# Tote transfer robot

**Who and why**
- A rental firm supplies warehouses with extra carrying capacity for peak months. Its units change sites often and get hard use from people who don't know them.
- It needs a driverless robot that carries one tote, under cover, between fixed conveyor stands. It loads and unloads at one end.

**Load and duty**
- Tote: 600 x 400 x 280 mm, 50 kg in all, passing with its 600 mm side across.
- 1.5 m/s travel; loaded stop within 1.2 m.
- 8 h per charge at 190 W average; recharge within 3 h.
- Handover within 4 s of the tote leaving the stand.

**Must fit**
- Powered stands: conveying height 565 mm, met within 3 mm loaded or empty; gap 20 to 40 mm; open below 400 mm.
- Totes arrive up to 10 mm off line.
- Stand's optical signals: 430 mm high, 110 mm each side of centre.
- Floor codes on a 1 m grid.
- Charging dock: 58.4 V, 15 A, two contacts 130 mm high, 184 mm apart.

**Limits**
- 1,100 x 850 x 1,100 mm; 200 kg empty.
- Turns on the spot within a 1.3 m circle.
- Crosses 5 mm steps on indoor floors.

**People and safety**
- Shares aisles with people: ISO 3691-4, stop functions to PL d.
- Touching a person anywhere round its outline stops it.
- One person can push a dead unit aside, even with a flat battery.

**Upkeep**
- Totes leak; spills must not reach the electrics.
- Battery and motor drivers are changed on site with hand tools.

**Business**
- 200 a year. Mid-priced: cost matters, but downtime matters more.
- The maker is a mobile-machine builder with machining, plastics, sheet-metal, electronics and finishing shops, and suppliers of castings, extrusions, mouldings, gears and conveyor parts.

**Design reasoning**

## What the brief asks of the wheels

I estimate 170 kg empty, so 220 kg loaded. Braking at 1.5 m/s² takes 330 N and 0.75 m from full speed. With 0.2 s of reaction (0.3 m), it stops in 1.05 m.

At a 5 mm step, two 75 mm casters carrying 634 N need about 365 N of push (634 x 18.7/32.5). The tyres must pass these forces while the deck stays within 3 mm of the stand.

## Layout: drive in the middle, tote on top

| Choice | Alternative | Why it loses |
|---|---|---|
| Two drive wheels at mid-length | One steered wheel at one end, fixed wheels 322 mm behind the middle | The far hood corner swings on 855 mm: a 1.71 m circle against 1.3 m |
| Sprung drive wheels, rigid casters | Rigid drive wheels, sprung casters | At 30 N/mm a caster, a tote arriving 290 mm ahead of the axle tips the deck's front down by 5 mm (490 x 290 x 460/(4 x 30 x 322²)) |
| Belt over rollers | Bare driven rollers | 43.5 mm gaps for fingers and spills, and a drive to every roller |
| Vacuum-formed covers | Injection-moulded covers | Tools for shells this large are hard to repay at 200 robots a year |

The base is a welded box: a 5 mm floor plate, two webs, two bulkheads and a bolted deck plate. Wheels stand outside the webs; motors reach inward. Each motor ends 42 mm from the centreline, leaving 84 mm for the floor camera.

A steel riser inside a narrow pedestal raises the conveyor to the stand's height. The pedestal leaves the deck clear above the manual lifting screws.

## Keeping the drive wheels on the floor

Each reducer sits in a 12 mm steel rocker, pivoted 185 mm ahead of the axle and 57 mm above the floor. A spring 300 mm from the pivot gives 233 N: 378 N at the wheel (233 x 300/185), or about 445 N with the unit's own weight.

The low pivot matters. Braking takes 57/185 = 0.31 of the tyre's force off the wheel. At a friction of 0.6 each tyre still passes 225 N, so the pair gives 450 N against the 330 N needed.

Rubber-sleeved pegs stop the rocker after 10 mm of wheel travel each way.

## Torque, axis by axis

- **Wheels.** Braking needs 13.2 N m each (165 N x 0.08 m), the step 14.6 N m. A 1.27 N m motor through 15:1 at 90% gives 17 N m, 51 peak. The reducer is rated 40 N m. With the wheel fully up the tyre carries 570 N (310 x 300/185 + 67), and the output bearings see about 50 N m of tilt (570 N x 40 mm, plus 342 N sideways x 80 mm), against 100.
- **Belt.** Reaching 0.3 m/s in 0.5 s takes 30 N; 5% rolling drag adds 25 N. That is 1.4 N m at the belt; the motor roller gives 2.5, 5 peak.
- **Belt tension.** At 5 N m the net pull is 200 N. With a friction of 0.4 the tight run carries 280 N. When loading, both runs at the tail roller are tight: 560 N. Two take-up springs at 320 N give 640 N.

## Taking in a tote that is off line

The guides stand 610 mm apart for a 600 mm tote. At the mouth they flare to 314 mm from the centreline, which takes in a 14 mm error: the tote's 10 mm and 4 mm of the robot's own. A flare to 311 mm would leave the robot only 1 mm. The guides end 1 mm thick, since a sharp edge in HDPE would curl. Rollers at 93.5 mm pitch keep at least four under the tote once it is aboard. Three light beams find it, and it travels at mid-deck. A rubber-faced bar stops it at the far end.

## Leaks, hands and dead batteries

An aluminium pan under the belt drains outside the pedestal. Laser scanners look ahead and behind, and contact edges wrap round both ends of the base.

A key switch releases the wheel brakes when there is power. Without it, a socket through two plugged deck holes turns an M6 screw on each side. After 33 turns a hook has lifted each wheel 5 mm, and the robot rolls on its casters.

## Pieces, materials and processes

| Family | Material | Process, and what it asks |
|---|---|---|
| Base frame, shelves | S235, mainly 4 and 5 mm | Laser, bend, weld, powder; critical holes finished after welding |
| Rockers | S235, 12 mm | Laser, then both bores milled in one set-up |
| Wheels | C45 hub, TPU tyre | Turned; tyre injection moulded onto a grooved rim |
| Pivot pins; spring cups and seats | 42CrMo4; 11SMnPb30 | Turned |
| Riser | S235 tube, 30 x 30 x 2 | Sawn, welded, vented |
| Conveyor channels | S235, 3 mm | Laser and bend |
| Trays, end panels, liners | DC01 | Laser; bent where needed |
| Base covers, side walls, pedestal | ABS, 3 mm | Vacuum formed, routed; the base covers have 3° of draft |
| Roof, drip pan | 5052 | Laser and bend; roof ends rolled |
| Hood frame | 6063 slot profile | Sawn; tapped or drilled |
| Tote guides | HDPE | Sawn and routed |
| Charging contacts, blocks | Copper, acetal | Turned; milled |

Both base covers come off one forming tool and differ only in their routed and drilled openings.

Motors, reducers, casters, rollers, belt, battery, scanners, contact edges and switches are bought.

## Power and leads

Rolling drag of 3% is 65 N, or 97 W at full speed and 139 W through a 70% drive. Electronics and wheel brakes add some 65 W, so unbroken driving at full speed takes some 204 W loaded, but 172 W empty. The 8 h target needs 32 Ah at 48 V (190 x 8/48). The dock refills that in 2.1 h at 15 A.

Leads run in saddles and clips, with grommets through frame plates. The motors' leads are tied near the rocker's axis, then curl round it, so suspension travel hardly bends them. Five plug pairs behind a hatch serve the top module.

## Building it, and opening it again

1. Weld and coat the frame; fit casters, bench-built drives and bumpers.
2. Fit the electrics, deck plate and pedestal.
3. Build the conveyor and hood aside without the side walls. Lower them by four eyes onto two tapered pins, and fix them with four M8 screws from below.
4. Fit the side walls, slide in the battery from the rear, then close the covers.

The battery comes out behind the rear cover and nose bracket. Each motor driver sits behind the front cover on two screws. Neither job disturbs the conveyor. The main board and computer do require lifting the top module off; they should seldom fail, but downtime matters more than cost here, so their failure rate and the time for this job have to be worked out before release.

## Check against the brief

| Target | Verdict |
|---|---|
| Size | Met: 984 x 741 x 980 mm, with bumpers, lamp and antenna; the hood's contact edges, still to come, may add 54 mm a side |
| 200 kg empty | 170 kg estimated; to be weighed |
| 50 kg tote | Drives and rollers sized for it; to be tested. Its 280 mm height passes under the roof's lip, 322 mm above the belt |
| 1.5 m/s | Met: 1.68 m/s at 200 rpm |
| Stop in 1.2 m | 1.05 m calculated; to be tested |
| 1.3 m turning circle | Met: 1.16 m; the hood's contact edges may add 70 mm to the radius |
| 5 mm step | Not shown when backing: the tyres then pass 450 N but carry less weight, so the casters need some 405 N (703 x 18.7/32.5), and drag takes the rest; the springs' preload has to be raised, at some cost in roll stability, and the grip measured, since the friction of 0.6 is assumed |
| 8 h at 190 W | **Missed** once the pack ages: 8.1 h when new (1,536 Wh/190 W), with no reserve for ageing; the pack must grow to 40 Ah, which still holds 32 Ah at 80% of its capacity and charges in 2.7 h, and room for it has to be found; average draw to be tested |
| Recharge in 3 h | 2.1 h at full current, 2.7 h with the 40 Ah pack; the taper near full charge and the electronics' own draw come on top; to be tested |
| Handover in 4 s | Met: 2.8 s for 698 mm, with a 0.5 s ramp at each end |
| Height within 3 mm | 565 mm nominal; the tolerances from caster to belt have to be summed, and the height tested empty and loaded |
| Tote 10 mm off line | The mouth takes in 14 mm (314 − 300), which leaves 4 mm for the robot's own docking error; to be tested |
| Stand signals, floor codes, dock | Positions met; at a 20 mm gap the nose runs 12 mm under the stand, all of it below 252 mm, where the stand is open; communication and docking to be tested |
| ISO 3691-4, PL d | To be assessed |
| Contact stops it all round | **Missed** at the hood and beside the drive wheels |
| Spills | Pan and drains provided; to be tested |
| Pushing a dead unit | About 60 N estimated; to be tested |
| Service on site | Hand tools suffice; to be timed |
| Mid price | Not costed |

The missed contact target is the main weakness. The contact edges leave 240 mm open beside each drive wheel. The hood stands 23.5 mm outside the side contact edges. In a turn its corners reach 86 mm beyond the base, and no scanner sees the flanks. Turning is therefore limited to 30° a second, 0.3 m/s at those corners, with a warning first. That reduces the hazard but does not meet the target. Contact edges must also run round the hood and across the wheel openings. Their overtravel, the turning speed it allows and their fit in the stand's 20 mm gap have to be worked out.

The casters are only 390 mm apart across the robot. With their wheels swivelled inward they hold about 132 N m in roll when empty ((1,668 − 890) N x 0.17 m), so pushing sideways on the roof edge with some 136 N lifts one side's casters. It goes over only once the low side's drive wheel, 290 mm out, is on its peg: at 499 N (1,668 x 0.29/0.97), less what the lean takes off. A push test must prove that; if it fails, the base needs ballast, which must keep within the 200 kg and costs running time and spare grip at steps. Braking hard while backing off with the tote against its stop can also make the body rear, which is why the tote travels at mid-deck.

## A hood that can't feel a touch yet

The added contact edges and the larger battery aren't yet in the model that follows. Both hold up its release, and so do the push test, the grip at steps, and the failure rate and service time of the main board and computer. The battery can't follow later, since the opening in the welded rear bulkhead is cut to the 32 Ah pack.

design.py (build123d, millimetres) builds the pieces and their assembly, and ends with product, the parts list, where each made piece names the folder of its shop programs. Its other words: bodies: what moves as one, the first standing still; joins: how the copies of a body hold; joints: a tree, each at 0 in the pose drawn; stops: copies that meet at the end of a range; couples: gears, screws, belts and cables; rolls: how it runs on the floor; springs: their two ends; cables: drawn only; order: each copy with the way it comes from, and how far; show: about six seconds of the product at work; along: threaded on before the wire is fixed; carries: the load of its use; yearly: how many are made in a year; spec: the ratings, loads, sizes and flows of such a product; drives: what moves each axis; tools: tool points with their payload. Part 1 of 4:

FILE: design.py
"""Tote transfer robot: a two-wheel under-ride chassis, a pedestal, and a hooded belt deck for one 600 x 400 tote.

The origin is on the floor midway between the drive wheels; the loading end is at -y. Frame plates and covers keep that
datum in their own plane, so that one hole pattern serves both pieces of a joint and its screws.
"""
import functools
import math

from build123d import *


# ---------------------------------------------------------------- base: outside
TURN_R, HALF_W, CORNER_R = 470, 325, 110  # a turning circle with two flats
COVER_Z, COVER_TOP, SHOULDER_R = 73, 252, 35
SKIN, DRAFT, SEAM = 3, 3, 1  # formed ABS: wall, degrees, gap between the halves
BUMPER_Z, BUMPER_T, BUMPER_END = 25, 38, 120
BUMPER_SKIN, BUMPER_TRAVEL = 4, 16  # it switches after 3, and has all its travel before a wall meets the covers or the rear stop buttons
EDGE_Z, EDGE_NECK, EDGE_HEAD, EDGE_SEAL = 52, (4, 12), (4, 20), 4  # the contact edge's T-bar: its height, and depth and height of neck and head; the rubber that closes each end
DECK_L, DECK_W, DECK_T = 756, 586, 4
ARCH_Z, ARCH_R, ARCH_CUT_R, ARCH_BORE_R = 100, 118, 100, 85
CORNER_ANGLE, CORNER_OUT, CORNER_SHIFT, CORNER_Z = 37, 430, 39, 140  # corner panel: its normal, and its back on that normal
WINDOW_W, WINDOW_H, PANEL_T = 180, 110, 1.5
BUTTON_UP, BUTTON_HOLE, STRIP_DOWN = 4, 22.5, 49
LAMP_W, LAMP_H, LAMP_Z, LAMP_ANGLE = 70, 12, 211, 33
SPEAKER_Y, SPEAKER_Z, GRILLE_D, GRILLE_T = 252, 128, 84, 1.2
STOP_LAMP_AT, STOP_LAMP_HOLE = (70, 402), 19
SCAN_Z, SCAN_SLOT = 185, (280, 30)  # at both ends, for a field of 162 degrees
CHARGE_Z, CHARGE_X, CHARGE_WINDOW = 130, 92, (46, 44)

# ---------------------------------------------------------------- base: frame
FLOOR, PLATE_T, FRAME_T, FRAME_TOP = 35, 5, 4, COVER_TOP - SKIN
DECK_TOP = FRAME_TOP + DECK_T
RAIL_T, RAIL_INSET, RAIL_GAP = 3, 18, 1
RAIL_H, RAIL_EDGE_R = 40, 0.5  # flat bar 40 x 3, with its edges as rolled
RAIL_LUG, RAIL_LUG_REACH = (24, 19), 10.5
BAY_Y, WEB_X, BULKHEAD_X, FLANGE_Y = 215, 205, 282, 258
WEB_OUT = WEB_X + FRAME_T
SHELF_Z, SHELF_NOSE, SHELF_LIP = 100, 425, 127
SHELF_TOP = SHELF_Z + FRAME_T
CASTER_X, CASTER_Y, CASTER_D, CASTER_TRAIL, CASTER_PLATE = 195, 322, 75, 25, 3  # as far out as their swing allows
RIB_L, RIB_ASIDE, RIB_BACK = 140, 74, 13  # the rib beside each caster, square to the corner panel: its length, and its start from the panel's middle and back
NOSE_Y, NOSE_W, NOSE_TOP, NOSE_TOE, NOSE_FOOT = 340, 170, 418, 440, SHELF_TOP + FRAME_T
GROMMET_HOLE, ACCESS_HOLE, MOTOR_SLOT, LEAD_SLOT, LEAD_SLOT_Z = 32, 22, (100, 162), (106, 24), 130
DECK_OPENING = (356, 426)  # main board and computer unscrew through it
EDGE_LEAD, EDGE_PLUG, EDGE_PLUG_HOLE = (HALF_W - RAIL_INSET, 240, EDGE_Z), 8, 14

# ---------------------------------------------------------------- drive units
WHEEL_D, WHEEL_W, TYRE_T, RIM_T, HUB_WEB, CAP_T = 160, 40, 8, 6, 8, 3
KEY_Z, KEY_W, KEY_DEPTH = (6, 26), 6, 2  # the grooves in the rim that lock the tyre
AXLE_Z, RATIO = WHEEL_D / 2, 15
ROCKER_X, ROCKER_T, ROCKER_R, ROCKER_SWING = 250, 12, 48, 3.1  # 10 mm each way at the wheel
TAIL_Y, TAIL_H = 196, 25
PIVOT_Y, PIVOT_Z, PIVOT_D, BUSH_D, SLEEVE_D, LUG_X = -185, 57, 16, 22, 28, 277  # low and far ahead, so that braking takes little load off the wheel
BUSH_FLANGE, END_PLAY, JOURNAL_L, PIVOT_L, PIVOT_HEAD = 2.7, 0.2, 66, 79, 24
THRUST_X = WEB_OUT + JOURNAL_L  # the pin's shoulder
BOLT_BORE, WELD_NUT_HOLE = 8.5, 10.5  # for M8 bolts through pins and pegs; the pilot of a DIN 929 M8 weld nut
REDUCER_PILOT, REDUCER_PCD, REDUCER_FLANGE, REDUCER_BACK, OUTPUT_FACE = 64, 79, 4, 68, 20
OUTPUT_PCD, OUTPUT_PILOT = 31.5, 20  # ISO 9409-1-31.5-7-M5
MOTOR_SQUARE, MOTOR_PILOT, MOTOR_PCD, MOTOR_SHAFT, MOTOR_FLANGE = 60, 50, 70, 14, 7  # 60 mm servo flange
MOTOR_L, BRAKE_L, ENCODER_L = 88, 30, 22
CLAMP_D, CLAMP_Z, CLAMP_L, CLAMP_SLIT = 30, 5 - REDUCER_BACK, 12, 1.5  # the reducer's slit input hub, and its end
CLAMP_AT, CLAMP_SEAT, CLAMP_BORE = (-10.5, CLAMP_Z + CLAMP_L / 2), 4, 7.5  # (y, z) of its screw; the head's seat, from the slit's middle, and its counterbore
REDUCER_PLUG, REDUCER_PLUG_L = 10, 8  # DIN 908 M10 x 1, in the key's way to that screw
SPRING_Y, SPRING_D, SPRING_WIRE, SPRING_COILS, SPRING_FREE, SPRING_FITTED = 115, 38, 3.5, 8, 130, 80
SEAT_D, SEAT_T, CUP_T, SPIGOT_H = 40, 5, 10, 8
SPRING_X, SPRING_Z = ROCKER_X + ROCKER_T / 2, AXLE_Z + TAIL_H + SEAT_T
SPRING_BRACKET_Z, PRELOAD_L = 210, 40
PEG_ARM, PEG_D, PEG_CORE, PEG_SHOULDER, PEG_L = 345, 20, 14, 31, 57
HOOK_Y, HOOK_BACK, HOOK_GAP, HOOK_TOE, HOOK_ARM, HOOK_LIFT = 184, 12, 3, 57, (152, 166), 33  # 33 turns of its screw lift the wheel 5 mm, with 280 N
HOOK_SCREW_L, HOOK_PLAY, HOOK_ACCESS = SPRING_BRACKET_Z + ROCKER_T - HOOK_ARM[0], 0.3, 20

# ---------------------------------------------------------------- electrics in the base
TRAY_Z, TRAY_T, TRAY_Y, TRAY_W = 148, 2, -119, 162
TRAY_PLAY = 0.5  # to each welded and coated web; the tray's screws draw its flanges out
TRAY_X = WEB_X - TRAY_PLAY
DRIVER_AT = (-146, 207)  # on the outside of each web, behind the front cover; the web is its heat sink
FUSE_AT, CONVERTER_AT = (243, 178), (243, 185)  # on the bulkheads, behind the covers: fuse panel and brake chopper at the front, the two converters at the rear
BATTERY, BATTERY_Y, BATTERY_EAR, BATTERY_PLAY = (284, 256, 116), 170, (180, 3, 20), 3  # it slides out rearward, through the bulkhead and over the shelf
STRAP_T, STRAP_W, STRAP_Y, STRAP_FOOT, SPONGE_T, SPONGE_GAP = 2, 80, 106, 175, 6, 4  # the sponge is squeezed by a third
CAMERA_Z, CAMERA_H, BRIDGE_T = 100, 60, 3
SCANNER_Y, SCANNER_PLATE_Y, SCANNER_PLATE_T = 420, 407, 10
BLOCK, BLOCK_Y = (44, 54, 50), 417
BOARD_T, STANDOFF_H = 1.6, 8
MAIN_BOARD, MAIN_BOARD_AT = (210, 110), (-74, -9)  # on the tray
HUB_BOARD, HUB_BOARD_AT = (130, 70), (-190, 810)
BOARD_R, PLUG_H = 3, 7
MAIN_PORTS = {"supply": (-85, 45), "speaker": (-55, 45), "hub": (-35, 45), "camera": (-15, 45), "battery": (15, 45), "brake release": (30, 45), "computer": (85, 45), "ethernet": (90, -7),
              "left driver": (-85, -45), "left lamp": (-65, -45), "left strip": (-50, -45), "safety": (-20, -45), "right strip": (15, -45), "right lamp": (30, -45), "right driver": (85, -45)}
HUB_PORTS = {"end": (-45, -25), "middle": (-30, -25), "display": (-10, -25), "lamp": (5, -25), "card": (25, -25), "entry": (45, -25), "right dock": (10, 25), "left dock": (25, 25), "main": (45, 25)}

# ---------------------------------------------------------------- pedestal and riser
HOOD_Z, HOOD_TOP, HOOD_L, HOOD_R = 450, 970, 920, 55
PEDESTAL = [(DECK_TOP, 200, 298, 90), (320, 209, 311, 94), (390, 234, 349, 100), (HOOD_Z, 272, 408, 110)]  # z, half width, rear, corner
PEDESTAL_FRONT, PEDESTAL_MOUTH = -293, (DECK_OPENING[0], 526, 62)
SERVICE_Z, SERVICE_PLATE = 315, (150, 56)
HATCH, HATCH_OPENING, HATCH_UP = (216, 168), (184, 136, 20), 37
JUNCTION_Y = 200
TUBE, TUBE_WALL, RISER_X, RISER_Y, FOOT_T = 30, 2, 115, 190, 6
CROSS_Z, CROSS_L, PAD_T = 452, 624, 6
LOCATING_L, LOCATING_COLLAR, LOCATING_HOLE, LOCATING_LEAD = 30, 14, 8.2, 11  # the pins that find the riser's feet, and the countersunk holes that they enter

# ---------------------------------------------------------------- conveyor
TUNNEL_X, BELT_TOP, BELT_T, BELT_W = 315, 565, 2, 622
BELT_RIB, AXLE_FLATS = (6, 4), 10  # K6 guide ribs, which run beside the rollers' ends; the motor roller's flats
ROLLER_D, ROLLER_WALL, ROLLER_L, ROLLER_PITCH, ROLLERS = 50, 1.5, 608, 93.5, 9
ROLLER_Z, MOTOR_ROLLER_Y = BELT_TOP - BELT_T - ROLLER_D / 2, -400
AXLE_HEX, AXLE_END, HEX_HOLE = 11, 14, 11.4  # the usual sprung hexagon axle of conveyor rollers
TAIL_ROLLER_Y, SLACK, TAKE_UP_TRAVEL = MOTOR_ROLLER_Y + ROLLER_PITCH * (ROLLERS - 1), 10, 16  # forward to lace the belt, back to take up 1.9% of it
CHANNEL_H, CHANNEL_W, CHANNEL_L, CHANNEL_T = 100, 31, 904, 3
CHANNEL_BOLT_X, CHANNEL_BOLT_PITCH = 334, 56
TAKE_UP, TAKE_UP_LUG, TAKE_UP_Y, TAKE_UP_THREAD = (18, 54, 24), (18, 8, 24), 410, 16
TAKE_UP_BORE, TAKE_UP_EYE = 13, (TAKE_UP[2] - TAKE_UP[1]) / 2  # the axle's hole, and its place from the block's middle
# Each take-up bolt is set until its spring is 30 long: 320 N at 29 N/mm. Both give the belt 640 N; the lagged motor roller's 5 N m need 560 at a friction of 0.4, and the tail roller is rated 980.
TENSION_D, TENSION_WIRE, TENSION_COILS, TENSION_FREE, TENSION_FITTED, TENSION_WASHER = 15, 2.5, 7, 41, 30, (17, 6.4, 3)
END_Y, END_TOP, END_T, END_TAB_Y, END_TAB_Z = 458, 560, 1.2, 438, 510
GUARD_Y, GUARD_W, GUARD_T = TAIL_ROLLER_Y + 23, 71, 1.5  # 5 from the belt
FRONT_LIP_Y, REAR_LIP_Y = 24 - MOTOR_ROLLER_Y, TAIL_ROLLER_Y + TAKE_UP_TRAVEL + 28
DRIP_ENDS, DRIP_LIP, DRIP_T = (-425, 411), 14, 1.2

# ---------------------------------------------------------------- hood
LINER_T, LINER_Z, LIP_Z, ROOF_T = 1.5, 589, 887, 1.5
LINER_OUT = TUNNEL_X + LINER_T
WALL_X, WALL_T, WALL_STEP, WALL_EDGE_R = TUNNEL_X + 0.5, 53, 36, 20
SWEEP = ((60, 0), (HOOD_L / 2, 200), 560)  # the crease at the wall's lower rear corner: from, to, radius
PROFILE, UPRIGHT_Y, TOP_RAIL_Z = 20, 380, 945  # 20 x 20 slot 6
PROFILE_X = LINER_OUT + PROFILE / 2
POST_D, POST_SEAT, EYE_T = 20, 0.8, 4
UPRIGHT_FOOT, UPRIGHT_FOOT_PITCH = (28, 120), 96
GUIDE_Z, GUIDE_H, GUIDE_T, GUIDE_ENDS, GUIDE_FLARE = 632, 70, 10, (-455, 424), 14
BEAM_Y, BEAM_WINDOW, SENSOR_PITCH = (-400, 0, 340), 36, 25.4
STOP_Y, STOP_Z, STOP_H, STOP_DEPTH, STOP_T, STOP_PAD_W, STOP_PAD_T = 428, 688, 54, 26, 2, 590, 6
BEZEL, BEZEL_Z, BEZEL_T, SCREEN, SCREEN_Z, STATUS_Z = (190, 160), 672, 2, (134, 80), 702, 615
ANTENNA_AT = (276, -327)
DOCK_Y, DOCK_Z, DOCK_X, DOCK_W, DOCK_T = -440, 430, 110, 280, 2
UPPER_STOP_X, UPPER_STOP_Z = 230, 483
CARD_AT = (-190, 690)

# ---------------------------------------------------------------- what holds the harness
SADDLE, CLIP, EDGE_CLIP, TIE_BORE = (26, 18), (16, 10.5), (16, 10.5), 13.4  # windows: width, height
FIXING_WALL, FIXING_W, PUSH_HOLE, TIE_STAND = 2, 6, 6.3, 11
ARROW_L, ARROW_SPAN, ARROW_SHANK, ARROW_WING, ARROW_T = 6, 7, 5.4, 0.8, 3  # the arrowhead that holds one in its hole

EDGE_BREAK = 0.4  # on the cut edges of large sheets that a hand meets; the small ones are tumbled. Left out of the solids
PITCH = {3: 0.5, 4: 0.7, 5: 0.8, 6: 1, 8: 1.25, 10: 1.5, 12: 1.75, 22: 1}
CLEAR = {3: 3.4, 4: 4.5, 5: 5.5, 6: 6.6, 8: 9}
INSERT_HOLE, RIVET_NUT_HOLE = 5.6, 6
CLINCH_HOLE = {3: 4.2, 4: 5.4, 5: 6.4}
SIDES = (-1, 1)  # left, right; front, rear
UP, DOWN = (0, 0, 1), (0, 0, -1)
FRONT, REAR, LEFT, RIGHT = (0, -1, 0), (0, 1, 0), (-1, 0, 0), (1, 0, 0)
ON, UNDER = (Align.CENTER, Align.CENTER, Align.MIN), (Align.CENTER, Align.CENTER, Align.MAX)


def sin(degrees):
    return math.sin(math.radians(degrees))


def cos(degrees):
    return math.cos(math.radians(degrees))


def tan(degrees):
    return math.tan(math.radians(degrees))


def four(a, b, about=(0, 0)):
    return [(about[0] + i * a, about[1] + j * b) for j in SIDES for i in SIDES]


def two(a, b=0):
    return [(-a, b), (a, b)]


def ring(pcd, count, start=0):
    return [(pcd / 2 * cos(start + k * 360 / count), pcd / 2 * sin(start + k * 360 / count)) for k in range(count)]


MOUNT_Y = 240
COVER_HOLES, COVER_NOSE_HOLES = two(270, MOUNT_Y), two(45, 402)
DECK_HOLES, RISER_HOLES, DOWEL_HOLES = two(220, MOUNT_Y), two(RISER_X, MOUNT_Y), [(0, MOUNT_Y)]
PEDESTAL_HOLES = four(186, 90) + [(0, -274), (0, 274)]
CASTER_HOLES = four(32, 22)
TOOLING_HOLES = four(185, 180)  # the base plate is screwed to the router's table and the welding jig by these
NOSE_HOLES, NOSE_HOLE, NOSE_GROMMETS = two(125, 372), 5.3, two(38, 140)  # fine holes, which keep the scanner's aim
TRUNK_GROMMETS, MIDDLE_GROMMETS = two(184, 126) + two(184, 200), two(40, 190)
PANEL_HOLES, STRIP_HOLES = two(58, -22), two(60, -STRIP_DOWN)
TRIM_R = (ARCH_R + ARCH_CUT_R) / 2
TRIM_HOLES = two(TRIM_R, 86 - COVER_Z)
TRIM_TOP_HOLES = two(TRIM_R * sin(25), ARCH_Z - COVER_Z + TRIM_R * cos(25))
SPEAKER_HOLES = ring(72, 4, 45)
REDUCER_HOLES, MOTOR_HOLES = ring(REDUCER_PCD, 8, 22.5), ring(MOTOR_PCD, 4, 45)
WHEEL_DOWEL, *WHEEL_HOLES = ring(OUTPUT_PCD, 8, 90)
DRIVER_HOLES, CONVERTER_HOLES, FUSE_HOLES = two(54), [(0, -44), (0, 44)], [(0, -54), (0, 54)]
BRIDGE_HOLES, BRIDGE_DOWELS, CAMERA_HOLES = [(12, 54), (-12, -54)], [(-12, 54), (12, -54)], four(18, 18)
STRAP_HOLES, EAR_HOLES = four(STRAP_FOOT - 10, 20, (0, STRAP_Y)), two(60, SHELF_TOP + BATTERY[2] + 12)
TRAY_HOLES = two(42, TRAY_Z + 16)
MAIN_BOARD_HOLES = four(MAIN_BOARD[0] / 2 - 5, MAIN_BOARD[1] / 2 - 5) + [(0, -MAIN_BOARD[1] / 2 + 5), (0, MAIN_BOARD[1] / 2 - 5)]
HUB_BOARD_HOLES = four(HUB_BOARD[0] / 2 - 5, HUB_BOARD[1] / 2 - 5)
COMPUTER_AT, COMPUTER_HOLES = (105, -14), four(60, 54)
CONTACTOR_AT, PRECHARGE_AT, CONTACTOR_HOLES = (-62, -270), (168, -268), two(29)
RELAY_AT, RELAY_HOLES = (40, -265), two(54)
SCANNER_HOLES, SCANNER_PLATE_HOLES, SCANNER_DOWELS = four(30, 30), two(54, 25), two(54, -32)
BLOCK_HOLES = two(15, 9)
PAN_HOLES, JUNCTION_HOLES, HATCH_HOLES = two(292, RISER_Y), two(68), four(98, 74, (0, HATCH_UP))
END_TAB_HOLES = [(END_TAB_Y, END_TAB_Z + s * 6) for s in SIDES]
GUARD_HOLES, DRIP_HOLE = [(x, 431) for x in (-280, 0, 280)], (-29, 26)
DRAIN_HOLES = two(295, 100) + two(295, 300) + two(295, 430) + two(170, 442)  # all outside the pedestal
UPRIGHT_HOLES, ROOF_HOLES = four(UPRIGHT_Y, 90, (0, 780)), [(y, TOP_RAIL_Z) for y in (-300, 0, 300)]
WALL_HOLES = four(410, 70, (0, 800))  # 50 inside the tunnel's mouths
GUIDE_HOLES = [(y, GUIDE_Z) for y in (-340, -110, 110, 290)]
SENSOR_HOLES = [(0, s * SENSOR_PITCH / 2) for s in SIDES]
STOP_HOLES = [(STOP_Y + 16, STOP_Z + s * 12) for s in SIDES]
CARD_HOLES, DOCK_HOLES, DISPLAY_HOLES = two(52), two(70, DOCK_Y + 20), four(83, 30)
ANTENNA_GROMMET, DOCK_GROMMET_Y = (ANTENNA_AT[1], 915), DOCK_Y + 52
WEB_SADDLES, TRAY_SADDLES = two(70, 200), [(x, TRAY_W / 2 - 19.5) for x in (-110, 10, 130)]
OUTER_SADDLES, INNER_SADDLES, MOTOR_TIES = [*two(140, 222), (0, 222), (-140, 145)], two(90, 222), two(80, 90)  # on the front bulkhead
FRONT_SADDLES, REAR_SADDLES = two(250, -275) + two(128, -312), [(250, 275), (172, 275)]  # on the shelves


# ---------------------------------------------------------------- modelling helpers
def at(point, way=UP, x=None):
    """A place: its z along way."""
    return Location(Plane(point, x_dir=x, z_dir=way))


def holes(plane, spots, d, depth=13):
    with Locations(plane), Locations(*spots):
        Hole(d / 2, depth)


def tapped(plane, spots, d, depth):
    """Blind threads into the face that plane lies on, with the tap drill three pitches deeper."""
    holes(plane, spots, d, depth)
    holes(plane, spots, d - PITCH[d], depth + 3 * PITCH[d])


def strip(corners, t, radii=None):
    """The section of bent sheet t thick, from the corners of its middle line; the inside radii are t unless given."""
    points = [Vector(c) for c in corners]
    ways = [(b - a).normalized() for a, b in zip(points, points[1:])]
    edges, ends = [], []
    for side in (t / 2, -t / 2):
        aside = [Vector(-w.Y, w.X) * side for w in ways]
        here = points[0] + aside[0]
        for k, r in enumerate(radii or [t] * (len(ways) - 1)):
            reach = (r + t / 2) * tan(ways[k].get_angle(ways[k + 1]) / 2)
            a, b = points[k + 1] - ways[k] * reach + aside[k], points[k + 1] + ways[k + 1] * reach + aside[k + 1]
            edges += [Edge.make_line(here, a), Edge.make_tangent_arc(a, ways[k], b)]
            here = b
        edges.append(Edge.make_line(here, points[-1] + aside[-1]))
        ends.append((points[0] + aside[0], points[-1] + aside[-1]))
    return Face(Wire(edges + [Edge.make_line(a, b) for a, b in zip(*ends)]))


def fold(plane, corners, t, width, radii=None):
    """Adds bent sheet of that section, width wide about plane."""
    extrude(plane.offset(-width / 2) * strip(corners, t, radii), width, dir=plane.z_dir)


def turned(profile):
    """Adds the solid of a half section [(r, z), ...] about z."""
    revolve(Face(Wire.make_polygon([(r, 0, z) for r, z in profile])), Axis.Z)


def dome(outline, low, high, edge_r, wall=0, below=0):
    """A drafted body with a round top edge on outline(inset); with wall, the room inside it, which runs on below its rim."""
    with BuildPart() as body:
        extrude(Plane.XY.offset(low - below) * outline(wall / cos(DRAFT) - below * tan(DRAFT)), high - low + below - wall, taper=DRAFT)
        fillet(body.edges().group_by(Axis.Z)[-1], edge_r - wall)
    return body.part


def base_plan(inset):
    with BuildSketch() as plan:
        Circle(TURN_R - inset)
        Rectangle(2 * (HALF_W - inset), 3 * TURN_R, mode=Mode.INTERSECT)
        fillet([v for v in plan.vertices() if abs(v.Y) > 1], CORNER_R - inset)
    return plan.sketch


def rim(inset):
    """Corners and radii of the base's outline at one end, with short straights between the arcs for the rolls."""
    x, out = HALF_W - inset, TURN_R - inset
    y = (out - x * sin(CORNER_ANGLE)) / cos(CORNER_ANGLE)
    corners = [(x, BUMPER_END), (x, y), (0, out / cos(CORNER_ANGLE)), (-x, y), (-x, BUMPER_END)]
    return corners, [CORNER_R - 3 - inset, TURN_R - 8 - inset, CORNER_R - 3 - inset]


def rim_band(inset, t):
    return strip(rim(inset + t / 2)[0], t, rim(inset + t)[1])


def rail_seats(legs, angles, z):
    """Places on the inside of the rear bumper rail, z inward and x up: at those y on both legs, and at those angles round the nose."""
    corners, (_, r, _) = rim(RAIL_INSET + RAIL_T)
    x, centre = corners[0][0], corners[2][1] - r / cos(CORNER_ANGLE)
    return [at((side * x, y, z), (-side, 0, 0), UP) for side in SIDES for y in legs] + [at((r * sin(a), centre + r * cos(a), z), (-sin(a), -cos(a), 0), UP) for a in angles]


def corner(side, end=1):
    """The back of a corner panel: z outward, y up."""
    out = Vector(side * sin(CORNER_ANGLE), end * cos(CORNER_ANGLE))
    inboard = Vector(-side * cos(CORNER_ANGLE), end * sin(CORNER_ANGLE))
    return Plane(out * CORNER_OUT + inboard * CORNER_SHIFT + (0, 0, CORNER_Z), Vector(UP).cross(out), out)


def flank(side):
    """The flat, drafted side of the base covers: z outward, y up."""
    return Plane((side * HALF_W, 0, COVER_Z), (0, side, 0), (side * cos(DRAFT), 0, sin(DRAFT)))


def lamp_seat(side, end=1):
    """Where a corner lamp passes the cover: square to the nose, over the panel."""
    out = Vector(side * sin(LAMP_ANGLE), end * cos(LAMP_ANGLE))
    return Plane(out * (TURN_R - (LAMP_Z - COVER_Z) * tan(DRAFT)) + (0, 0, LAMP_Z), Vector(UP).cross(out), out)


def across(x):
    """A plane at x whose spots are (y, z)."""
    return Plane.YZ.offset(x)


def facing(y):
    """A plane at y whose spots are (x, z)."""
    return Plane.XZ.offset(-y)


def level(z):
    return Plane.XY.offset(z)


def both_ends(spots):
    return [(end * x, end * y) for end in SIDES for x, y in spots]


def moved(spots, by):
    return [(a + by[0], b + by[1]) for a, b in spots]


def peg_spot(way):
    """(y, z) of the limit peg that the rocker's tail meets at the end of its swing, up (1) or down (-1)."""
    edge = AXLE_Z + (TAIL_H if way > 0 else 0) - PIVOT_Z + way * PEG_D / 2
    angle = way * ROCKER_SWING
    return PIVOT_Y + PEG_ARM * cos(angle) - edge * sin(angle), PIVOT_Z + PEG_ARM * sin(angle) + edge * cos(angle)


CASTERS = four(CASTER_X, CASTER_Y)
CASTER_RIBS = [at(corner(side).from_local_coords((side * RIB_ASIDE, FLOOR - CORNER_Z, -RIB_BACK)), UP, -corner(side).z_dir) for side in SIDES]
EDGE_SEATS = rail_seats((135, 280), (-30, -10, 10, 30), EDGE_Z)
RAIL_LUGS = [at(seat.position, UP, Plane(seat).z_dir) for seat in rail_seats((150, 275), (-18, 18), FLOOR)]
RAIL_LUG_HOLES = [tuple((lug * Pos(X=RAIL_LUG_REACH)).position)[:2] for lug in RAIL_LUGS]
HOOK_SCREWS = two(SPRING_X, HOOK_Y)
SCANNER_SEAT_HOLES = moved(SCANNER_HOLES, (0, SCANNER_Y - SCANNER_PLATE_Y))
DRIP_HOLES = [(side * (CHANNEL_BOLT_X + DRIP_HOLE[0]), end * RISER_Y + side * DRIP_HOLE[1]) for end in SIDES for side in SIDES]
ROLLER_Y = [MOTOR_ROLLER_Y + k * ROLLER_PITCH for k in range(ROLLERS)]  # the first is the motor roller, the last takes up the belt
SPEAKER_SEAT = Plane(flank(-1).from_local_coords((-SPEAKER_Y, SPEAKER_Z - COVER_Z, 0)), flank(-1).x_dir, flank(-1).z_dir)
SERVICE_SEAT = Plane((0, PEDESTAL_FRONT - (SERVICE_Z - DECK_TOP) * tan(DRAFT), SERVICE_Z), (1, 0, 0), (0, -cos(DRAFT), -sin(DRAFT)))
SERVICE_HOLES = two(42)


# ================================================================ welded frame
def make_base_plate():
    corners, radii = rim(RAIL_INSET + RAIL_T + RAIL_GAP)
    with BuildPart() as plate:
        with BuildSketch() as plan:
            Polygon(*corners[1:4], *[(-x, -y) for x, y in corners[1:4]], align=None)
            fillet([v for v in plan.vertices() if abs(v.X) < 1], radii[1])
            fillet([v for v in plan.vertices() if abs(v.X) > corners[1][0] - 0.01], radii[0])
            with Locations(*two(ROCKER_X + 42)):
                RectangleRounded(120, WHEEL_D + 30, 10, mode=Mode.SUBTRACT)  # wheel wells
            with Locations(*CASTERS):
                Circle(CASTER_D / 2 + CASTER_TRAIL + 5.5, mode=Mode.SUBTRACT)
            Circle(35, mode=Mode.SUBTRACT)  # the floor camera's view
        extrude(amount=PLATE_T)
        holes(Plane.XY, BRIDGE_HOLES + STRAP_HOLES + both_ends(RAIL_LUG_HOLES), 5)
        holes(Plane.XY, BRIDGE_DOWELS, 4)
        holes(Plane.XY, TOOLING_HOLES, CLEAR[6])
        holes(Plane.XY, both_ends(RISER_HOLES), ACCESS_HOLE)  # a straight driver's way to the riser's screws
    return plate.part


def bulkhead(units, unit_holes):
    """Adds the bulkhead, drawn at +y."""
    mid = FRAME_T / 2
    fold(Plane.YZ, [(BAY_Y + mid, FLOOR), (BAY_Y + mid, FRAME_TOP - mid), (FLANGE_Y, FRAME_TOP - mid)], FRAME_T, 2 * BULKHEAD_X)
    holes(facing(BAY_Y), TRUNK_GROMMETS, GROMMET_HOLE)
    holes(facing(BAY_Y), [spot for unit in two(*units) for spot in moved(unit_holes, unit)], 4, 5)
    holes(level(FRAME_TOP), COVER_HOLES + DECK_HOLES, 4)
    holes(level(FRAME_TOP), DOWEL_HOLES, 8)
    holes(level(FRAME_TOP), RISER_HOLES, CLEAR[8])


def make_bulkhead():
    with BuildPart() as sheet:
        bulkhead(FUSE_AT, FUSE_HOLES)
        holes(facing(BAY_Y), MIDDLE_GROMMETS, GROMMET_HOLE)
        holes(facing(BAY_Y), [(-x, z) for x, z in OUTER_SADDLES + INNER_SADDLES + MOTOR_TIES], PUSH_HOLE, 5)
    return sheet.part


def make_rear_bulkhead():
    high = BATTERY[2] + BATTERY_PLAY + 1
    with BuildPart() as sheet:
        bulkhead(CONVERTER_AT, CONVERTER_HOLES)
        with BuildSketch(facing(BAY_Y)):
            with Locations((0, SHELF_TOP - 1 + high / 2)):
                RectangleRounded(BATTERY[0] + 2 * BATTERY_PLAY, high, 4)  # the battery's way
        extrude(amount=-FRAME_T, mode=Mode.SUBTRACT)
        holes(facing(BAY_Y), EAR_HOLES, 5, 5)
    return sheet.part


def make_web():
    with BuildPart() as plate:
        with BuildSketch(Plane.YZ):
            with Locations((0, (FLOOR + FRAME_TOP) / 2)):
                Rectangle(2 * BAY_Y, FRAME_TOP - FLOOR)
            with Locations((0, FLOOR)):
                RectangleRounded(MOTOR_SLOT[0], 2 * MOTOR_SLOT[1], 20, mode=Mode.SUBTRACT)  # the motor passes here, lifted over the pivot lug
            with Locations((DRIVER_AT[0], LEAD_SLOT_Z)):
                SlotOverall(*LEAD_SLOT, mode=Mode.SUBTRACT)  # the servo driver's leads
            with Locations((HOOK_Y, (sum(HOOK_ARM) + HOOK_LIFT) / 2)):
                RectangleRounded(ROCKER_T + 1, HOOK_ARM[1] - HOOK_ARM[0] + HOOK_LIFT + 4, 2, mode=Mode.SUBTRACT)  # guides the lift hook
        extrude(amount=FRAME_T)
        holes(Plane.YZ, [(PIVOT_Y, PIVOT_Z)] + [peg_spot(way) for way in SIDES], WELD_NUT_HOLE)
        holes(Plane.YZ, moved(TRAY_HOLES, (TRAY_Y, 0)), CLEAR[4])
        holes(Plane.YZ, moved(DRIVER_HOLES, DRIVER_AT), 4)
        holes(Plane.YZ, WEB_SADDLES, PUSH_HOLE)
    return plate.part


def caster_shelf():
    """Adds the shelf, drawn at +y: it carries two casters, two corner panels and what sits in the nose."""
    lip_w, leg_w, mid, bend = 142, 180, FRAME_T / 2, 2 * FRAME_T
    outer, inner = sorted((corner(1).from_local_coords((s * lip_w / 2, 0, -bend)) for s in SIDES), key=lambda p: p.Y)
    half = [(outer.X, BAY_Y + FRAME_T), (outer.X, outer.Y), (inner.X, inner.Y), (leg_w / 2, SHELF_NOSE - bend)]
    extrude(level(SHELF_Z) * Face(Wire.make_polygon(half + [(-x, y) for x, y in half[::-1]])), FRAME_T, dir=UP)
    fold(Plane.YZ, [(NOSE_Y, SHELF_Z + mid), (SHELF_NOSE - mid, SHELF_Z + mid), (SHELF_NOSE - mid, FLOOR)], FRAME_T, leg_w)
    for seat in map(corner, SIDES):
        low, high = SHELF_Z + mid - CORNER_Z, SHELF_LIP - CORNER_Z
        fold(Plane(seat.origin, seat.z_dir, -seat.x_dir), [(-30, low), (-mid, low), (-mid, high)], FRAME_T, lip_w)
        holes(seat, PANEL_HOLES, 4, 5)
    holes(level(SHELF_Z), [spot for caster in two(CASTER_X, CASTER_Y) for spot in moved(CASTER_HOLES, caster)], CLEAR[8])
    holes(level(SHELF_Z), NOSE_HOLES, 5)
    holes(level(SHELF_Z), RISER_HOLES, ACCESS_HOLE)


def make_front_shelf():
    with BuildPart() as sheet:
        caster_shelf()
        units = moved(CONTACTOR_HOLES, CONTACTOR_AT) + moved(RELAY_HOLES, RELAY_AT) + moved(CONTACTOR_HOLES, PRECHARGE_AT)
        holes(level(SHELF_Z), [(-x, -y) for x, y in units], 4)
        holes(level(SHELF_Z), [(-x, -y) for x, y in FRONT_SADDLES], PUSH_HOLE)
    return sheet.part


def make_rear_shelf():
    with BuildPart() as sheet:
        caster_shelf()
        holes(level(SHELF_Z), REAR_SADDLES, PUSH_HOLE)
    return sheet.part


def make_caster_rib():
    """Ties the shelf's corner to the base plate, just outside the caster's swing; x = 0 is its outer end."""
    with BuildPart() as plate:
        with BuildSketch(Plane.XZ):
            Rectangle(RIB_L, SHELF_Z - FLOOR, align=Align.MIN)
        extrude(amount=FRAME_T / 2, both=True)
    return plate.part


def make_bumper_rail():
    """With its contact edge it comes off the base plate by six screws, and uncovers the drives' pivots."""
    with BuildPart() as bar:
        extrude(level(EDGE_Z - RAIL_H / 2) * rim_band(RAIL_INSET, RAIL_T), RAIL_H, dir=UP)
        fillet([e for k in (0, -1) for e in bar.edges().group_by(Axis.Z)[k] if e.center().Y > BUMPER_END + 1], RAIL_EDGE_R)
        holes(across(EDGE_LEAD[0]), [EDGE_LEAD[1:]], EDGE_PLUG_HOLE)  # the contact edge's plug
        with Locations(*EDGE_SEATS):
            Hole(CLEAR[4] / 2, 2 * RAIL_T)
    return bar.part


def make_rail_lug():
    """x = 0 is the edge that is welded to the rail."""
    width, depth = RAIL_LUG
    with BuildPart() as plate:
        with BuildSketch() as plan:
            Rectangle(depth, width, align=(Align.MIN, Align.CENTER))
            fillet(plan.vertices().group_by(Axis.X)[-1], 5)
        extrude(amount=RAIL_T)
        holes(Plane.XY, [(RAIL_LUG_REACH, 0)], CLEAR[5])
    return plate.part


def make_pivot_lug():
    eye = PIVOT_HEAD / 2 + 10
    with BuildPart() as plate:
        with BuildSketch(Plane.YZ) as side:
            Polygon((-BAY_Y, FLOOR), (PIVOT_Y + eye, FLOOR), (PIVOT_Y + eye, PIVOT_Z + eye), (-BAY_Y, PIVOT_Z + eye), align=None)
            fillet(side.vertices().group_by(Axis.Y)[-1].sort_by(Axis.X)[-1], eye)
        extrude(amount=PLATE_T)
        holes(Plane.YZ, [(PIVOT_Y, PIVOT_Z)], PIVOT_HEAD)
    return plate.part


def make_spring_bracket():
    nose = (SPRING_X + 20, SPRING_Y - 22)
    with BuildPart() as plate:
        with BuildSketch() as plan:
            Polygon((WEB_OUT, nose[1]), nose, (nose[0], HOOK_Y + 12), (nose[0] - 15, BAY_Y), (WEB_OUT, BAY_Y), align=None)
            fillet(plan.vertices().group_by(Axis.X)[-1], 15)
        extrude(amount=ROCKER_T)
        holes(Plane.XY, [(SPRING_X, SPRING_Y)], 10)
        holes(Plane.XY, HOOK_SCREWS[1:], CLEAR[6])
    return plate.part


def make_trim_bracket():
    t, top = FRAME_T, 98
    lean = lambda z: HALF_W - (SKIN + t / 2) / cos(DRAFT) - (z - COVER_Z) * tan(DRAFT)
    with BuildPart() as sheet:
        fold(Plane.XZ, [(274, FLOOR + t / 2), (lean(FLOOR + t / 2), FLOOR + t / 2), (lean(top), top)], t, 18)
        holes(flank(1), [(0, TRIM_HOLES[0][1])], 4)
    return sheet.part


def make_nose_bracket():
    """Carries the scanner, at the rear the charging contacts, and the cover's nose; two screws free all of it, and with it the battery's way."""
    mid, start = FRAME_T / 2, NOSE_Y + 3 * FRAME_T
    (x, y), toe = NOSE_HOLES[1], CHARGE_X + BLOCK[0] / 2 + 2
    half = [(x + 11, start), (x + 11, y + 12), (toe, y + 32), (toe, NOSE_TOE)]
    with BuildPart() as sheet:
        fold(Plane.YZ, [(NOSE_TOE, SHELF_TOP + mid), (NOSE_Y - mid, SHELF_TOP + mid), (NOSE_Y - mid, FRAME_TOP - mid), (NOSE_TOP, FRAME_TOP - mid)], FRAME_T, NOSE_W)
        with BuildSketch(level(SHELF_TOP)) as foot:
            Polygon(*half, *[(-u, v) for u, v in half[::-1]], align=None)
            fillet(foot.vertices(), 4)
        extrude(amount=FRAME_T)
        holes(level(SHELF_TOP), NOSE_HOLES, NOSE_HOLE)
        holes(level(SHELF_TOP), moved(SCANNER_PLATE_HOLES, (0, SCANNER_PLATE_Y)) + [spot for block in two(CHARGE_X, BLOCK_Y) for spot in moved(BLOCK_HOLES, block)], 4)
        holes(level(SHELF_TOP), moved(SCANNER_DOWELS, (0, SCANNER_PLATE_Y)), 5)
        holes(level(FRAME_TOP), COVER_NOSE_HOLES, 4)
        holes(level(FRAME_TOP), [STOP_LAMP_AT], 12.5)
        holes(facing(NOSE_Y), NOSE_GROMMETS, GROMMET_HOLE)
    return sheet.part


def make_deck_plate():
    with BuildPart() as plate:
        with BuildSketch():
            SlotOverall(DECK_L, DECK_W, rotation=90)
            RectangleRounded(*DECK_OPENING, 20, mode=Mode.SUBTRACT)
        extrude(amount=DECK_T)
        holes(Plane.XY, both_ends(DECK_HOLES), CLEAR[4])
        holes(Plane.XY, both_ends(RISER_HOLES), CLEAR[8])
        holes(Plane.XY, both_ends(DOWEL_HOLES), LOCATING_COLLAR + 1)
        holes(Plane.XY, PEDESTAL_HOLES, 4)
        holes(Plane.XY, HOOK_SCREWS, HOOK_ACCESS)  # a socket's way to the lift screws
    return plate.part


# ================================================================ drive unit
def make_rocker():
    """About the wheel's axis; the reducer's pilot sits in the large bore."""
    eye_y, eye_z, r = PIVOT_Y, PIVOT_Z - AXLE_Z, ROCKER_R
    arm = [((-30, r), 60), ((eye_y - 22, eye_z + 20), 20), ((eye_y - 22, eye_z - 20), 20), ((eye_y + 15, eye_z - 20), 60), ((-85, -35), 60), ((-30, -r), 60)]
    outline = arm + [((r, -r), 35), ((r + 14, 0), 15), ((TAIL_Y, 0), 5), ((TAIL_Y, TAIL_H), 5), ((r + 22, TAIL_H), 15), ((35, r), 30)]
    with BuildPart() as plate:
        with BuildSketch(Plane.YZ) as side:
            Polygon(*[spot for spot, _ in outline], align=None)
            for spot, radius in outline:
                fillet(side.vertices().sort_by_distance((*spot, 0))[0], radius)
        extrude(amount=ROCKER_T)
        holes(Plane.YZ, [(0, 0)], REDUCER_PILOT)
        holes(Plane.YZ, [(eye_y, eye_z)], SLEEVE_D)
        holes(Plane.YZ, [(-85, -1)], 36)
        holes(Plane.YZ, REDUCER_HOLES, 4)
        holes(level(TAIL_H), [(ROCKER_T / 2, SPRING_Y)], 6, 11)
        with Locations((ROCKER_T / 2, SPRING_Y, TAIL_H - 11)):
            Cone(0, 2.9, 1.8, align=UNDER, mode=Mode.SUBTRACT)  # the drill's point
    return plate.part


def make_pivot_sleeve():
    """z = 0 is the collar's face on the rocker."""
    low, high, r, bore = WEB_OUT + BUSH_FLANGE + END_PLAY - ROCKER_X, THRUST_X - BUSH_FLANGE - END_PLAY - ROCKER_X, SLEEVE_D / 2, BUSH_D / 2
    tight = r + 0.02
    with BuildPart() as sleeve:
        turned([(bore + 0.5, low), (r - 0.5, low), (r, low + 0.5), (r, -4), (r + 3, -4), (r + 3, 0), (tight, 0), (tight, ROCKER_T), (r - 0.3, ROCKER_T + 1),
                (r - 0.3, high - 0.5), (r - 0.8, high), (bore + 0.5, high), (bore, high - 0.5), (bore, low + 0.5)])
    return sleeve.part


def make_pivot_bush():
    r, bore, length = BUSH_D / 2 + 0.02, PIVOT_D / 2, 18  # 0.04 tight in the sleeve
    with BuildPart() as bush:
        turned([(bore + 0.5, BUSH_FLANGE), (r + 3, BUSH_FLANGE), (r + 3, 0), (r, 0), (r, 1 - length), (r - 0.5, -length), (bore + 0.5, -length), (bore, 0.5 - length), (bore, BUSH_FLANGE - 0.5)])
    return bush.part


def make_pivot_pin():
    """z = 0 stands on the web, which is masked there; a bolt from outside clamps it. Its shoulder sets the rocker's end float, and its head slides in the lug."""
    r, head, bore = PIVOT_D / 2 - 0.05, PIVOT_HEAD / 2 - 0.05, BOLT_BORE / 2  # 0.1 of play, of which pressing the bushes takes about half
    with BuildPart() as pin:
        turned([(bore, 0), (r - 0.3, 0), (r, 0.3), (r, JOURNAL_L), (head - 0.5, JOURNAL_L), (head, JOURNAL_L + 0.5), (head, PIVOT_L - 1), (head - 1, PIVOT_L), (bore, PIVOT_L)])
    return pin.part


def rim_profile():
    """(r, z) across the wheel's rim, where hub and tyre meet: two grooves, and a knurled land between them."""
    r = WHEEL_D / 2 - TYRE_T
    return [(r, 0), *[spot for z in KEY_Z for spot in ((r, z), (r - KEY_DEPTH, z), (r - KEY_DEPTH, z + KEY_W), (r, z + KEY_W))], (r, WHEEL_W)]


def make_wheel_hub():
    """z = 0 is the face on the reducer's output flange."""
    r, spigot = WHEEL_D / 2 - TYRE_T, OUTPUT_PILOT / 2 - 0.01
    bore, rebate = r - RIM_T, r - RIM_T + 2
    with BuildPart() as hub:
        turned([(0, -4), (spigot - 0.5, -4), (spigot, -3.5), (spigot, 0), *rim_profile(), (rebate + 0.5, WHEEL_W), (rebate, WHEEL_W - 0.5), (rebate, WHEEL_W - CAP_T), (bore, WHEEL_W - CAP_T), (bore, HUB_WEB), (0, HUB_WEB)])
        holes(Plane.XY, WHEEL_HOLES, CLEAR[5])
        holes(Plane.XY, [WHEEL_DOWEL], 5.1)
        holes(Plane.XY, [(0, 0)], 5)
    return hub.part


def make_tyre():
    with BuildPart() as tyre:
        turned(rim_profile() + [(WHEEL_D / 2, WHEEL_W), (WHEEL_D / 2, 0)])
        fillet(tyre.edges().filter_by(GeomType.CIRCLE).group_by(SortBy.RADIUS)[-1], 4)
    return tyre.part


def make_hub_cap():
    with BuildPart() as cap:
        Cylinder(WHEEL_D / 2 - TYRE_T - RIM_T + 1.7, CAP_T, align=ON)
        Hole(CLEAR[5] / 2)
    return cap.part


SPIGOT_R = SPRING_D / 2 - SPRING_WIRE - 1


def make_spring_seat():
    stem, r = 3.015, SEAT_D / 2  # 0.03 tight in the rocker's tail
    with BuildPart() as seat:
        turned([(0, -8), (stem - 0.5, -8), (stem, -7), (stem, 0), (r, 0), (r, SEAT_T), (SPIGOT_R, SEAT_T), (SPIGOT_R, SEAT_T + SPIGOT_H - 1), (SPIGOT_R - 1, SEAT_T + SPIGOT_H), (0, SEAT_T + SPIGOT_H)])
    return seat.part


def make_spring_cup():
    r = SEAT_D / 2
    with BuildPart() as cup:
        turned([(0, -SPIGOT_H), (SPIGOT_R - 1, -SPIGOT_H), (SPIGOT_R, 1 - SPIGOT_H), (SPIGOT_R, 0), (r, 0), (r, CUP_T - 1), (r - 1, CUP_T), (0, CUP_T)])
        holes(level(CUP_T), [(0, 0)], 10.5, 4)  # the preload bolt's tip
    return cup.part


def make_spring():  # drawn as the coil's envelope
    with BuildPart() as spring:
        Cylinder(SPRING_D / 2, SPRING_FITTED, align=ON)
        Hole(SPRING_D / 2 - SPRING_WIRE)
    return spring.part


def make_limit_peg():
    r, core, bore = PEG_D / 2, PEG_CORE / 2, BOLT_BORE / 2
    with BuildPart() as peg:
        turned([(bore, 0), (r - 0.5, 0), (r, 0.5), (r, PEG_SHOULDER), (core, PEG_SHOULDER), (core, PEG_L - 0.5), (core - 0.5, PEG_L), (bore, PEG_L)])
    return peg.part


def make_peg_buffer():
    with BuildPart() as buffer:
        Cylinder(PEG_D / 2, PEG_L - PEG_SHOULDER - 1, align=ON)
        Hole(PEG_CORE / 2 + 0.02)
    return buffer.part


def make_lift_hook():
    """Stands on the base plate, clear of the rocker's whole swing. Without power its screw draws it up under the rocker's tail: the braked wheel leaves the floor, and the robot rolls on its casters."""
    inside, (low, high) = ROCKER_X + ROCKER_T + HOOK_GAP, HOOK_ARM
    outside, toe, tip = inside + HOOK_BACK, ROCKER_X - HOOK_GAP, WEB_X - 1
    with BuildPart() as plate:
        with BuildSketch(facing(ROCKER_T / 2)) as side:
            Polygon((toe, FLOOR), (outside, FLOOR), (outside, high), (tip, high), (tip, low), (inside, low), (inside, HOOK_TOE), (toe, HOOK_TOE), align=None)
            fillet(side.vertices(), HOOK_GAP - 1)
        extrude(amount=ROCKER_T)
        holes(level(high), [(SPRING_X, 0)], 6, high - low)
    return plate.part


# ================================================================ carriers of the electrics
def make_controller_tray():
    t, mid, side, lip = TRAY_T, TRAY_T / 2, 28, 16
    x, y = TRAY_X - mid, TRAY_W / 2 - mid
    with BuildPart() as sheet:
        fold(Plane.XZ, [(-x, side), (-x, mid), (x, mid), (x, side)], t, TRAY_W - 4 * t - 4)
        fold(Plane.YZ, [(-y, lip), (-y, mid), (y, mid), (y, lip)], t, 2 * TRAY_X - 4 * t - 4)
        holes(Plane.YZ, moved(TRAY_HOLES, (0, -TRAY_Z)), CLINCH_HOLE[4], WEB_X)
        holes(Plane.XY, moved(MAIN_BOARD_HOLES, MAIN_BOARD_AT), CLINCH_HOLE[3])
        holes(Plane.XY, moved(COMPUTER_HOLES, COMPUTER_AT), CLINCH_HOLE[4])
        holes(Plane.XY, TRAY_SADDLES, PUSH_HOLE)
    return sheet.part


def make_camera_bridge():
    mid, leg, top = BRIDGE_T / 2, 36, CAMERA_Z - FLOOR - BRIDGE_T / 2
    with BuildPart() as sheet:
        fold(Plane.YZ, [(-63, mid), (-leg, mid), (-leg, top), (leg, top), (leg, mid), (63, mid)], BRIDGE_T, 56)
        holes(Plane.XY, BRIDGE_HOLES, CLEAR[5])
        holes(Plane.XY, BRIDGE_DOWELS, 4.1)
        holes(level(top), CAMERA_HOLES, CLEAR[3])
        holes(level(top), [(0, 0)], 36)
    return sheet.part

def hat(x, foot, top, start, end):
    """Adds a hat section of sheet from y = start to end: x and top are outside, foot is its underside."""
    mid = STRAP_T / 2
    fold(facing((start + end) / 2), [(-STRAP_FOOT, foot + mid), (mid - x, foot + mid), (mid - x, top - mid), (x - mid, top - mid), (x - mid, foot + mid), (STRAP_FOOT, foot + mid)], STRAP_T, end - start)
    holes(level(foot), STRAP_HOLES, CLEAR[5])


def make_battery_tray():
    """A table, level with the rear shelf."""
    with BuildPart() as sheet:
        hat(BATTERY[0] / 2 + 1, FLOOR, SHELF_TOP, STRAP_Y - STRAP_W / 2, BAY_Y - 2)
    return sheet.part


def make_battery_strap():
    """A hoop that stays in place: the battery's front slides into it."""
    with BuildPart() as sheet:
        hat(BATTERY[0] / 2 + 1.5 + STRAP_T, FLOOR + STRAP_T, SHELF_TOP + BATTERY[2] + SPONGE_GAP + STRAP_T, STRAP_Y - STRAP_W / 2, STRAP_Y + STRAP_W / 2)
    return sheet.part


def make_scanner_plate():
    with BuildPart() as plate:
        with BuildSketch():
            RectangleRounded(130, 98, 16)
        extrude(amount=SCANNER_PLATE_T)
        holes(Plane.XY, SCANNER_PLATE_HOLES, CLEAR[4])
        holes(Plane.XY, SCANNER_DOWELS, 5.1)
        with Locations(Plane((0, 0, 0), (1, 0, 0), DOWN)), Locations(*[(x, -y) for x, y in SCANNER_SEAT_HOLES]):
            CounterBoreHole(CLEAR[4] / 2, 4, 5)
    return plate.part


CONTACT_D, CONTACT_HEAD, CONTACT_STEM, CONTACT_SINK = 36, 8, 14, 3
CONTACT_L = BLOCK[1] - CONTACT_SINK + 0.4  # it stands out of the block, so that its terminal is clamped on copper


def make_contact_block():
    with BuildPart() as block:
        Box(*BLOCK, align=ON)
        with Locations(Plane((0, BLOCK[1] / 2, CHARGE_Z - NOSE_FOOT), (1, 0, 0), (0, 1, 0))):
            CounterBoreHole(CONTACT_STEM / 2, CONTACT_D / 2 + 0.2, CONTACT_SINK)
        holes(Plane.XY, BLOCK_HOLES, CLEAR[4], BLOCK[2])
    return block.part


def make_charge_contact():
    r, stem, length = CONTACT_D / 2, CONTACT_STEM / 2 + 0.045, CONTACT_L  # 0.09 tight in the block, and captive between head and terminal
    with BuildPart() as contact:
        turned([(0, -length), (stem - 0.5, -length), (stem, 0.5 - length), (stem, 0), (r, 0), (r, CONTACT_HEAD - 1.5), (r - 1.5, CONTACT_HEAD), (0, CONTACT_HEAD)])
        tapped(level(-length), [(0, 0)], 8, 17)
    return contact.part


def board(size, spots):
    with BuildPart() as laminate:
        with BuildSketch():
            RectangleRounded(*size, BOARD_R)
        extrude(amount=BOARD_T)
        holes(Plane.XY, spots, 3.2)
    return laminate.part


def make_main_board():
    return board(MAIN_BOARD, MAIN_BOARD_HOLES + moved([(3.67, s * 5.715) for s in SIDES], MAIN_PORTS["ethernet"]))  # and the RJ45 jack's two pegs


def make_hub_board():
    return board(HUB_BOARD, HUB_BOARD_HOLES)


# ================================================================ base: covers and panels
@functools.cache
def base_body(wall=0, below=0):
    return dome(base_plan, COVER_Z, COVER_TOP, SHOULDER_R, wall, below)


def rounded_window(plane, width, height, r):
    with BuildSketch(plane) as window:
        RectangleRounded(width, height, r) if 2 * r < height else SlotOverall(width, height)
    return window.sketch


def deck_opening():
    with BuildSketch(level(COVER_TOP - 20)) as opening:
        SlotOverall(DECK_L + 3, DECK_W + 3, rotation=90)
    return opening.sketch


def wheel_arch():
    with BuildSketch(Plane.YZ) as arch:
        SlotCenterToCenter(2 * ARCH_Z, 2 * ARCH_CUT_R, rotation=90)
    return arch.sketch


def corner_window(side):
    return rounded_window(corner(side), WINDOW_W, WINDOW_H, 12)


def lamp_slot(side):
    return rounded_window(lamp_seat(side).offset(-12), LAMP_W, LAMP_H, LAMP_H / 2)


def nose_window(size, z, x=0):
    return rounded_window(Plane((x, SHELF_NOSE, z), (-1, 0, 0), (0, 1, 0)), *size, 14)


def charge_windows():
    return [nose_window(CHARGE_WINDOW, z, x) for x, z in two(CHARGE_X, CHARGE_Z)]


def speaker_opening():
    with BuildSketch(across(20 - HALF_W)) as opening:
        with Locations((SPEAKER_Y, SPEAKER_Z)):
            Circle(25)
    return opening.sketch


def base_cover():
    """One half of the blue shell, drawn at +y; both halves come off one tool."""
    with BuildPart() as cover:
        add(base_body())
        add(base_body(SKIN, 5), mode=Mode.SUBTRACT)
        split(bisect_by=Plane((0, SEAM / 2, 0), z_dir=(0, 1, 0)))
        extrude(deck_opening(), 30, mode=Mode.SUBTRACT)
        extrude(wheel_arch(), HALF_W + 5, both=True, mode=Mode.SUBTRACT)
        extrude(nose_window(SCAN_SLOT, SCAN_Z), 50, mode=Mode.SUBTRACT)
        for side in SIDES:
            extrude(corner_window(side), 50, mode=Mode.SUBTRACT)
            holes(flank(side), TRIM_HOLES, CLEAR[4])
            holes(flank(side), TRIM_TOP_HOLES, INSERT_HOLE)
        holes(level(COVER_TOP), COVER_HOLES + COVER_NOSE_HOLES, CLEAR[4], 5)
    return cover.part


def make_front_cover():
    with BuildPart() as cover:
        add(base_cover())
        holes(level(COVER_TOP), [STOP_LAMP_AT], STOP_LAMP_HOLE, 6)
        for side in SIDES:
            extrude(lamp_slot(side), 20, mode=Mode.SUBTRACT)
    return cover.part


def make_rear_cover():
    with BuildPart() as cover:
        add(base_cover())
        for window in charge_windows():
            extrude(window, 50, mode=Mode.SUBTRACT)
        extrude(speaker_opening(), -30, mode=Mode.SUBTRACT)
        holes(SPEAKER_SEAT, SPEAKER_HOLES, CLEAR[3])
    return cover.part


def make_corner_panel():
    """Closes a corner window; its two ledges follow the cover's curve."""
    t, half_w, half_h, ledge, sag = PANEL_T, WINDOW_W / 2 + 7, WINDOW_H / 2 + 5, 9, 15
    with BuildPart() as sheet:
        y = half_h - t / 2
        fold(Plane.YZ, [(-y, ledge + sag), (-y, t / 2), (y, t / 2), (y, ledge + sag)], t, 2 * half_w)
        with BuildSketch(Plane.XZ):
            with BuildLine():
                Polyline((-half_w, ledge), (-half_w, 0), (half_w, 0), (half_w, ledge))
                ThreePointArc((half_w, ledge), (0, ledge + sag - 0.5), (-half_w, ledge))
            make_face()
        extrude(amount=half_h, both=True, mode=Mode.INTERSECT)
        holes(Plane.XY, [(0, BUTTON_UP)], BUTTON_HOLE, 2)
        holes(Plane.XY, PANEL_HOLES, CLEAR[4], 2)
        holes(Plane.XY, STRIP_HOLES, CLEAR[3], 2)
        holes(Plane.XY, [(0, -STRIP_DOWN)], 6.5, 2)
    return sheet.part


def make_arch_trim():
    low = BUMPER_Z - COVER_Z
    with BuildPart() as trim:
        with BuildSketch() as face:
            for z, r, mode in ((ARCH_Z, ARCH_R, Mode.ADD), (AXLE_Z + 3, ARCH_BORE_R, Mode.SUBTRACT)):
                with Locations((0, z - COVER_Z - ARCH_R)):
                    SlotCenterToCenter(2 * ARCH_R, 2 * r, rotation=90, mode=mode)
            split(bisect_by=Plane((0, low, 0), z_dir=(0, 1, 0)))
            fillet(face.vertices().group_by(Axis.Y)[0], 5)
        extrude(amount=SKIN)
        holes(Plane.XY, TRIM_HOLES + TRIM_TOP_HOLES, CLEAR[4])
    return trim.part


def make_speaker_grille():
    with BuildPart() as grille:
        Cylinder(GRILLE_D / 2, GRILLE_T, align=ON)
        holes(Plane.XY, [(0, 0)] + [spot for k in (1, 2, 3) for spot in ring(14 * k, 6 * k)], 4.5)
        holes(Plane.XY, SPEAKER_HOLES, CLEAR[3])
    return grille.part


# ================================================================ pedestal and riser
@functools.cache
def pedestal_body(wall=0):
    """Lofted through its rows, and on past the rim; the front is one drafted plane, the sides and the rear flare."""
    below, top = PEDESTAL[-2:]
    rows = PEDESTAL + [tuple(b + (b - a) / 3 for a, b in zip(below, top))]
    with BuildPart() as body:
        for k, (z, half, rear, r) in enumerate(rows):
            a, b = rows[max(k - 1, 0)], rows[min(k + 1, len(rows) - 1)]
            side, back = (wall * math.hypot(1, (b[i] - a[i]) / (b[0] - a[0])) for i in (1, 2))
            z += wall if k == 0 else 0
            front = PEDESTAL_FRONT - (z - DECK_TOP) * tan(DRAFT) + wall / cos(DRAFT)
            with BuildSketch(level(z)):
                with Locations((0, (front + rear - back) / 2)):
                    RectangleRounded(2 * (half - side), rear - back - front, r - wall)
        loft()
        fillet(body.edges().group_by(Axis.Z)[0], 8 - wall)
    return body.part


def pedestal_mouth():
    return rounded_window(level(DECK_TOP - 1), *PEDESTAL_MOUTH)


def hatch_opening():
    return rounded_window(facing(PEDESTAL_FRONT + 10).shift_origin((0, PEDESTAL_FRONT + 10, SERVICE_Z + HATCH_UP)), *HATCH_OPENING)


def make_pedestal():
    with BuildPart() as shell:
        add(pedestal_body())
        split(bisect_by=level(HOOD_Z), keep=Keep.BOTTOM)
        add(pedestal_body(SKIN), mode=Mode.SUBTRACT)
        extrude(pedestal_mouth(), 10, mode=Mode.SUBTRACT)
        holes(level(DECK_TOP), PEDESTAL_HOLES, CLEAR[4], 5)
        extrude(hatch_opening(), 30, mode=Mode.SUBTRACT)
        holes(SERVICE_SEAT, HATCH_HOLES, INSERT_HOLE, 5)
    return shell.part


def make_hatch():
    """Black like the pedestal; it carries the service plate, and opens the way to the harness's plugs."""
    with BuildPart() as plate:
        with BuildSketch():
            with Locations((0, HATCH_UP)):
                RectangleRounded(*HATCH, 10)
        extrude(amount=SKIN)
        holes(Plane.XY, HATCH_HOLES, CLEAR[4])
        holes(Plane.XY, SERVICE_HOLES, BUTTON_HOLE)
    return plate.part


def make_service_plate():
    with BuildPart() as plate:
        with BuildSketch():
            RectangleRounded(*SERVICE_PLATE, 8)
        extrude(amount=PANEL_T)
        holes(Plane.XY, SERVICE_HOLES, BUTTON_HOLE)
    return plate.part
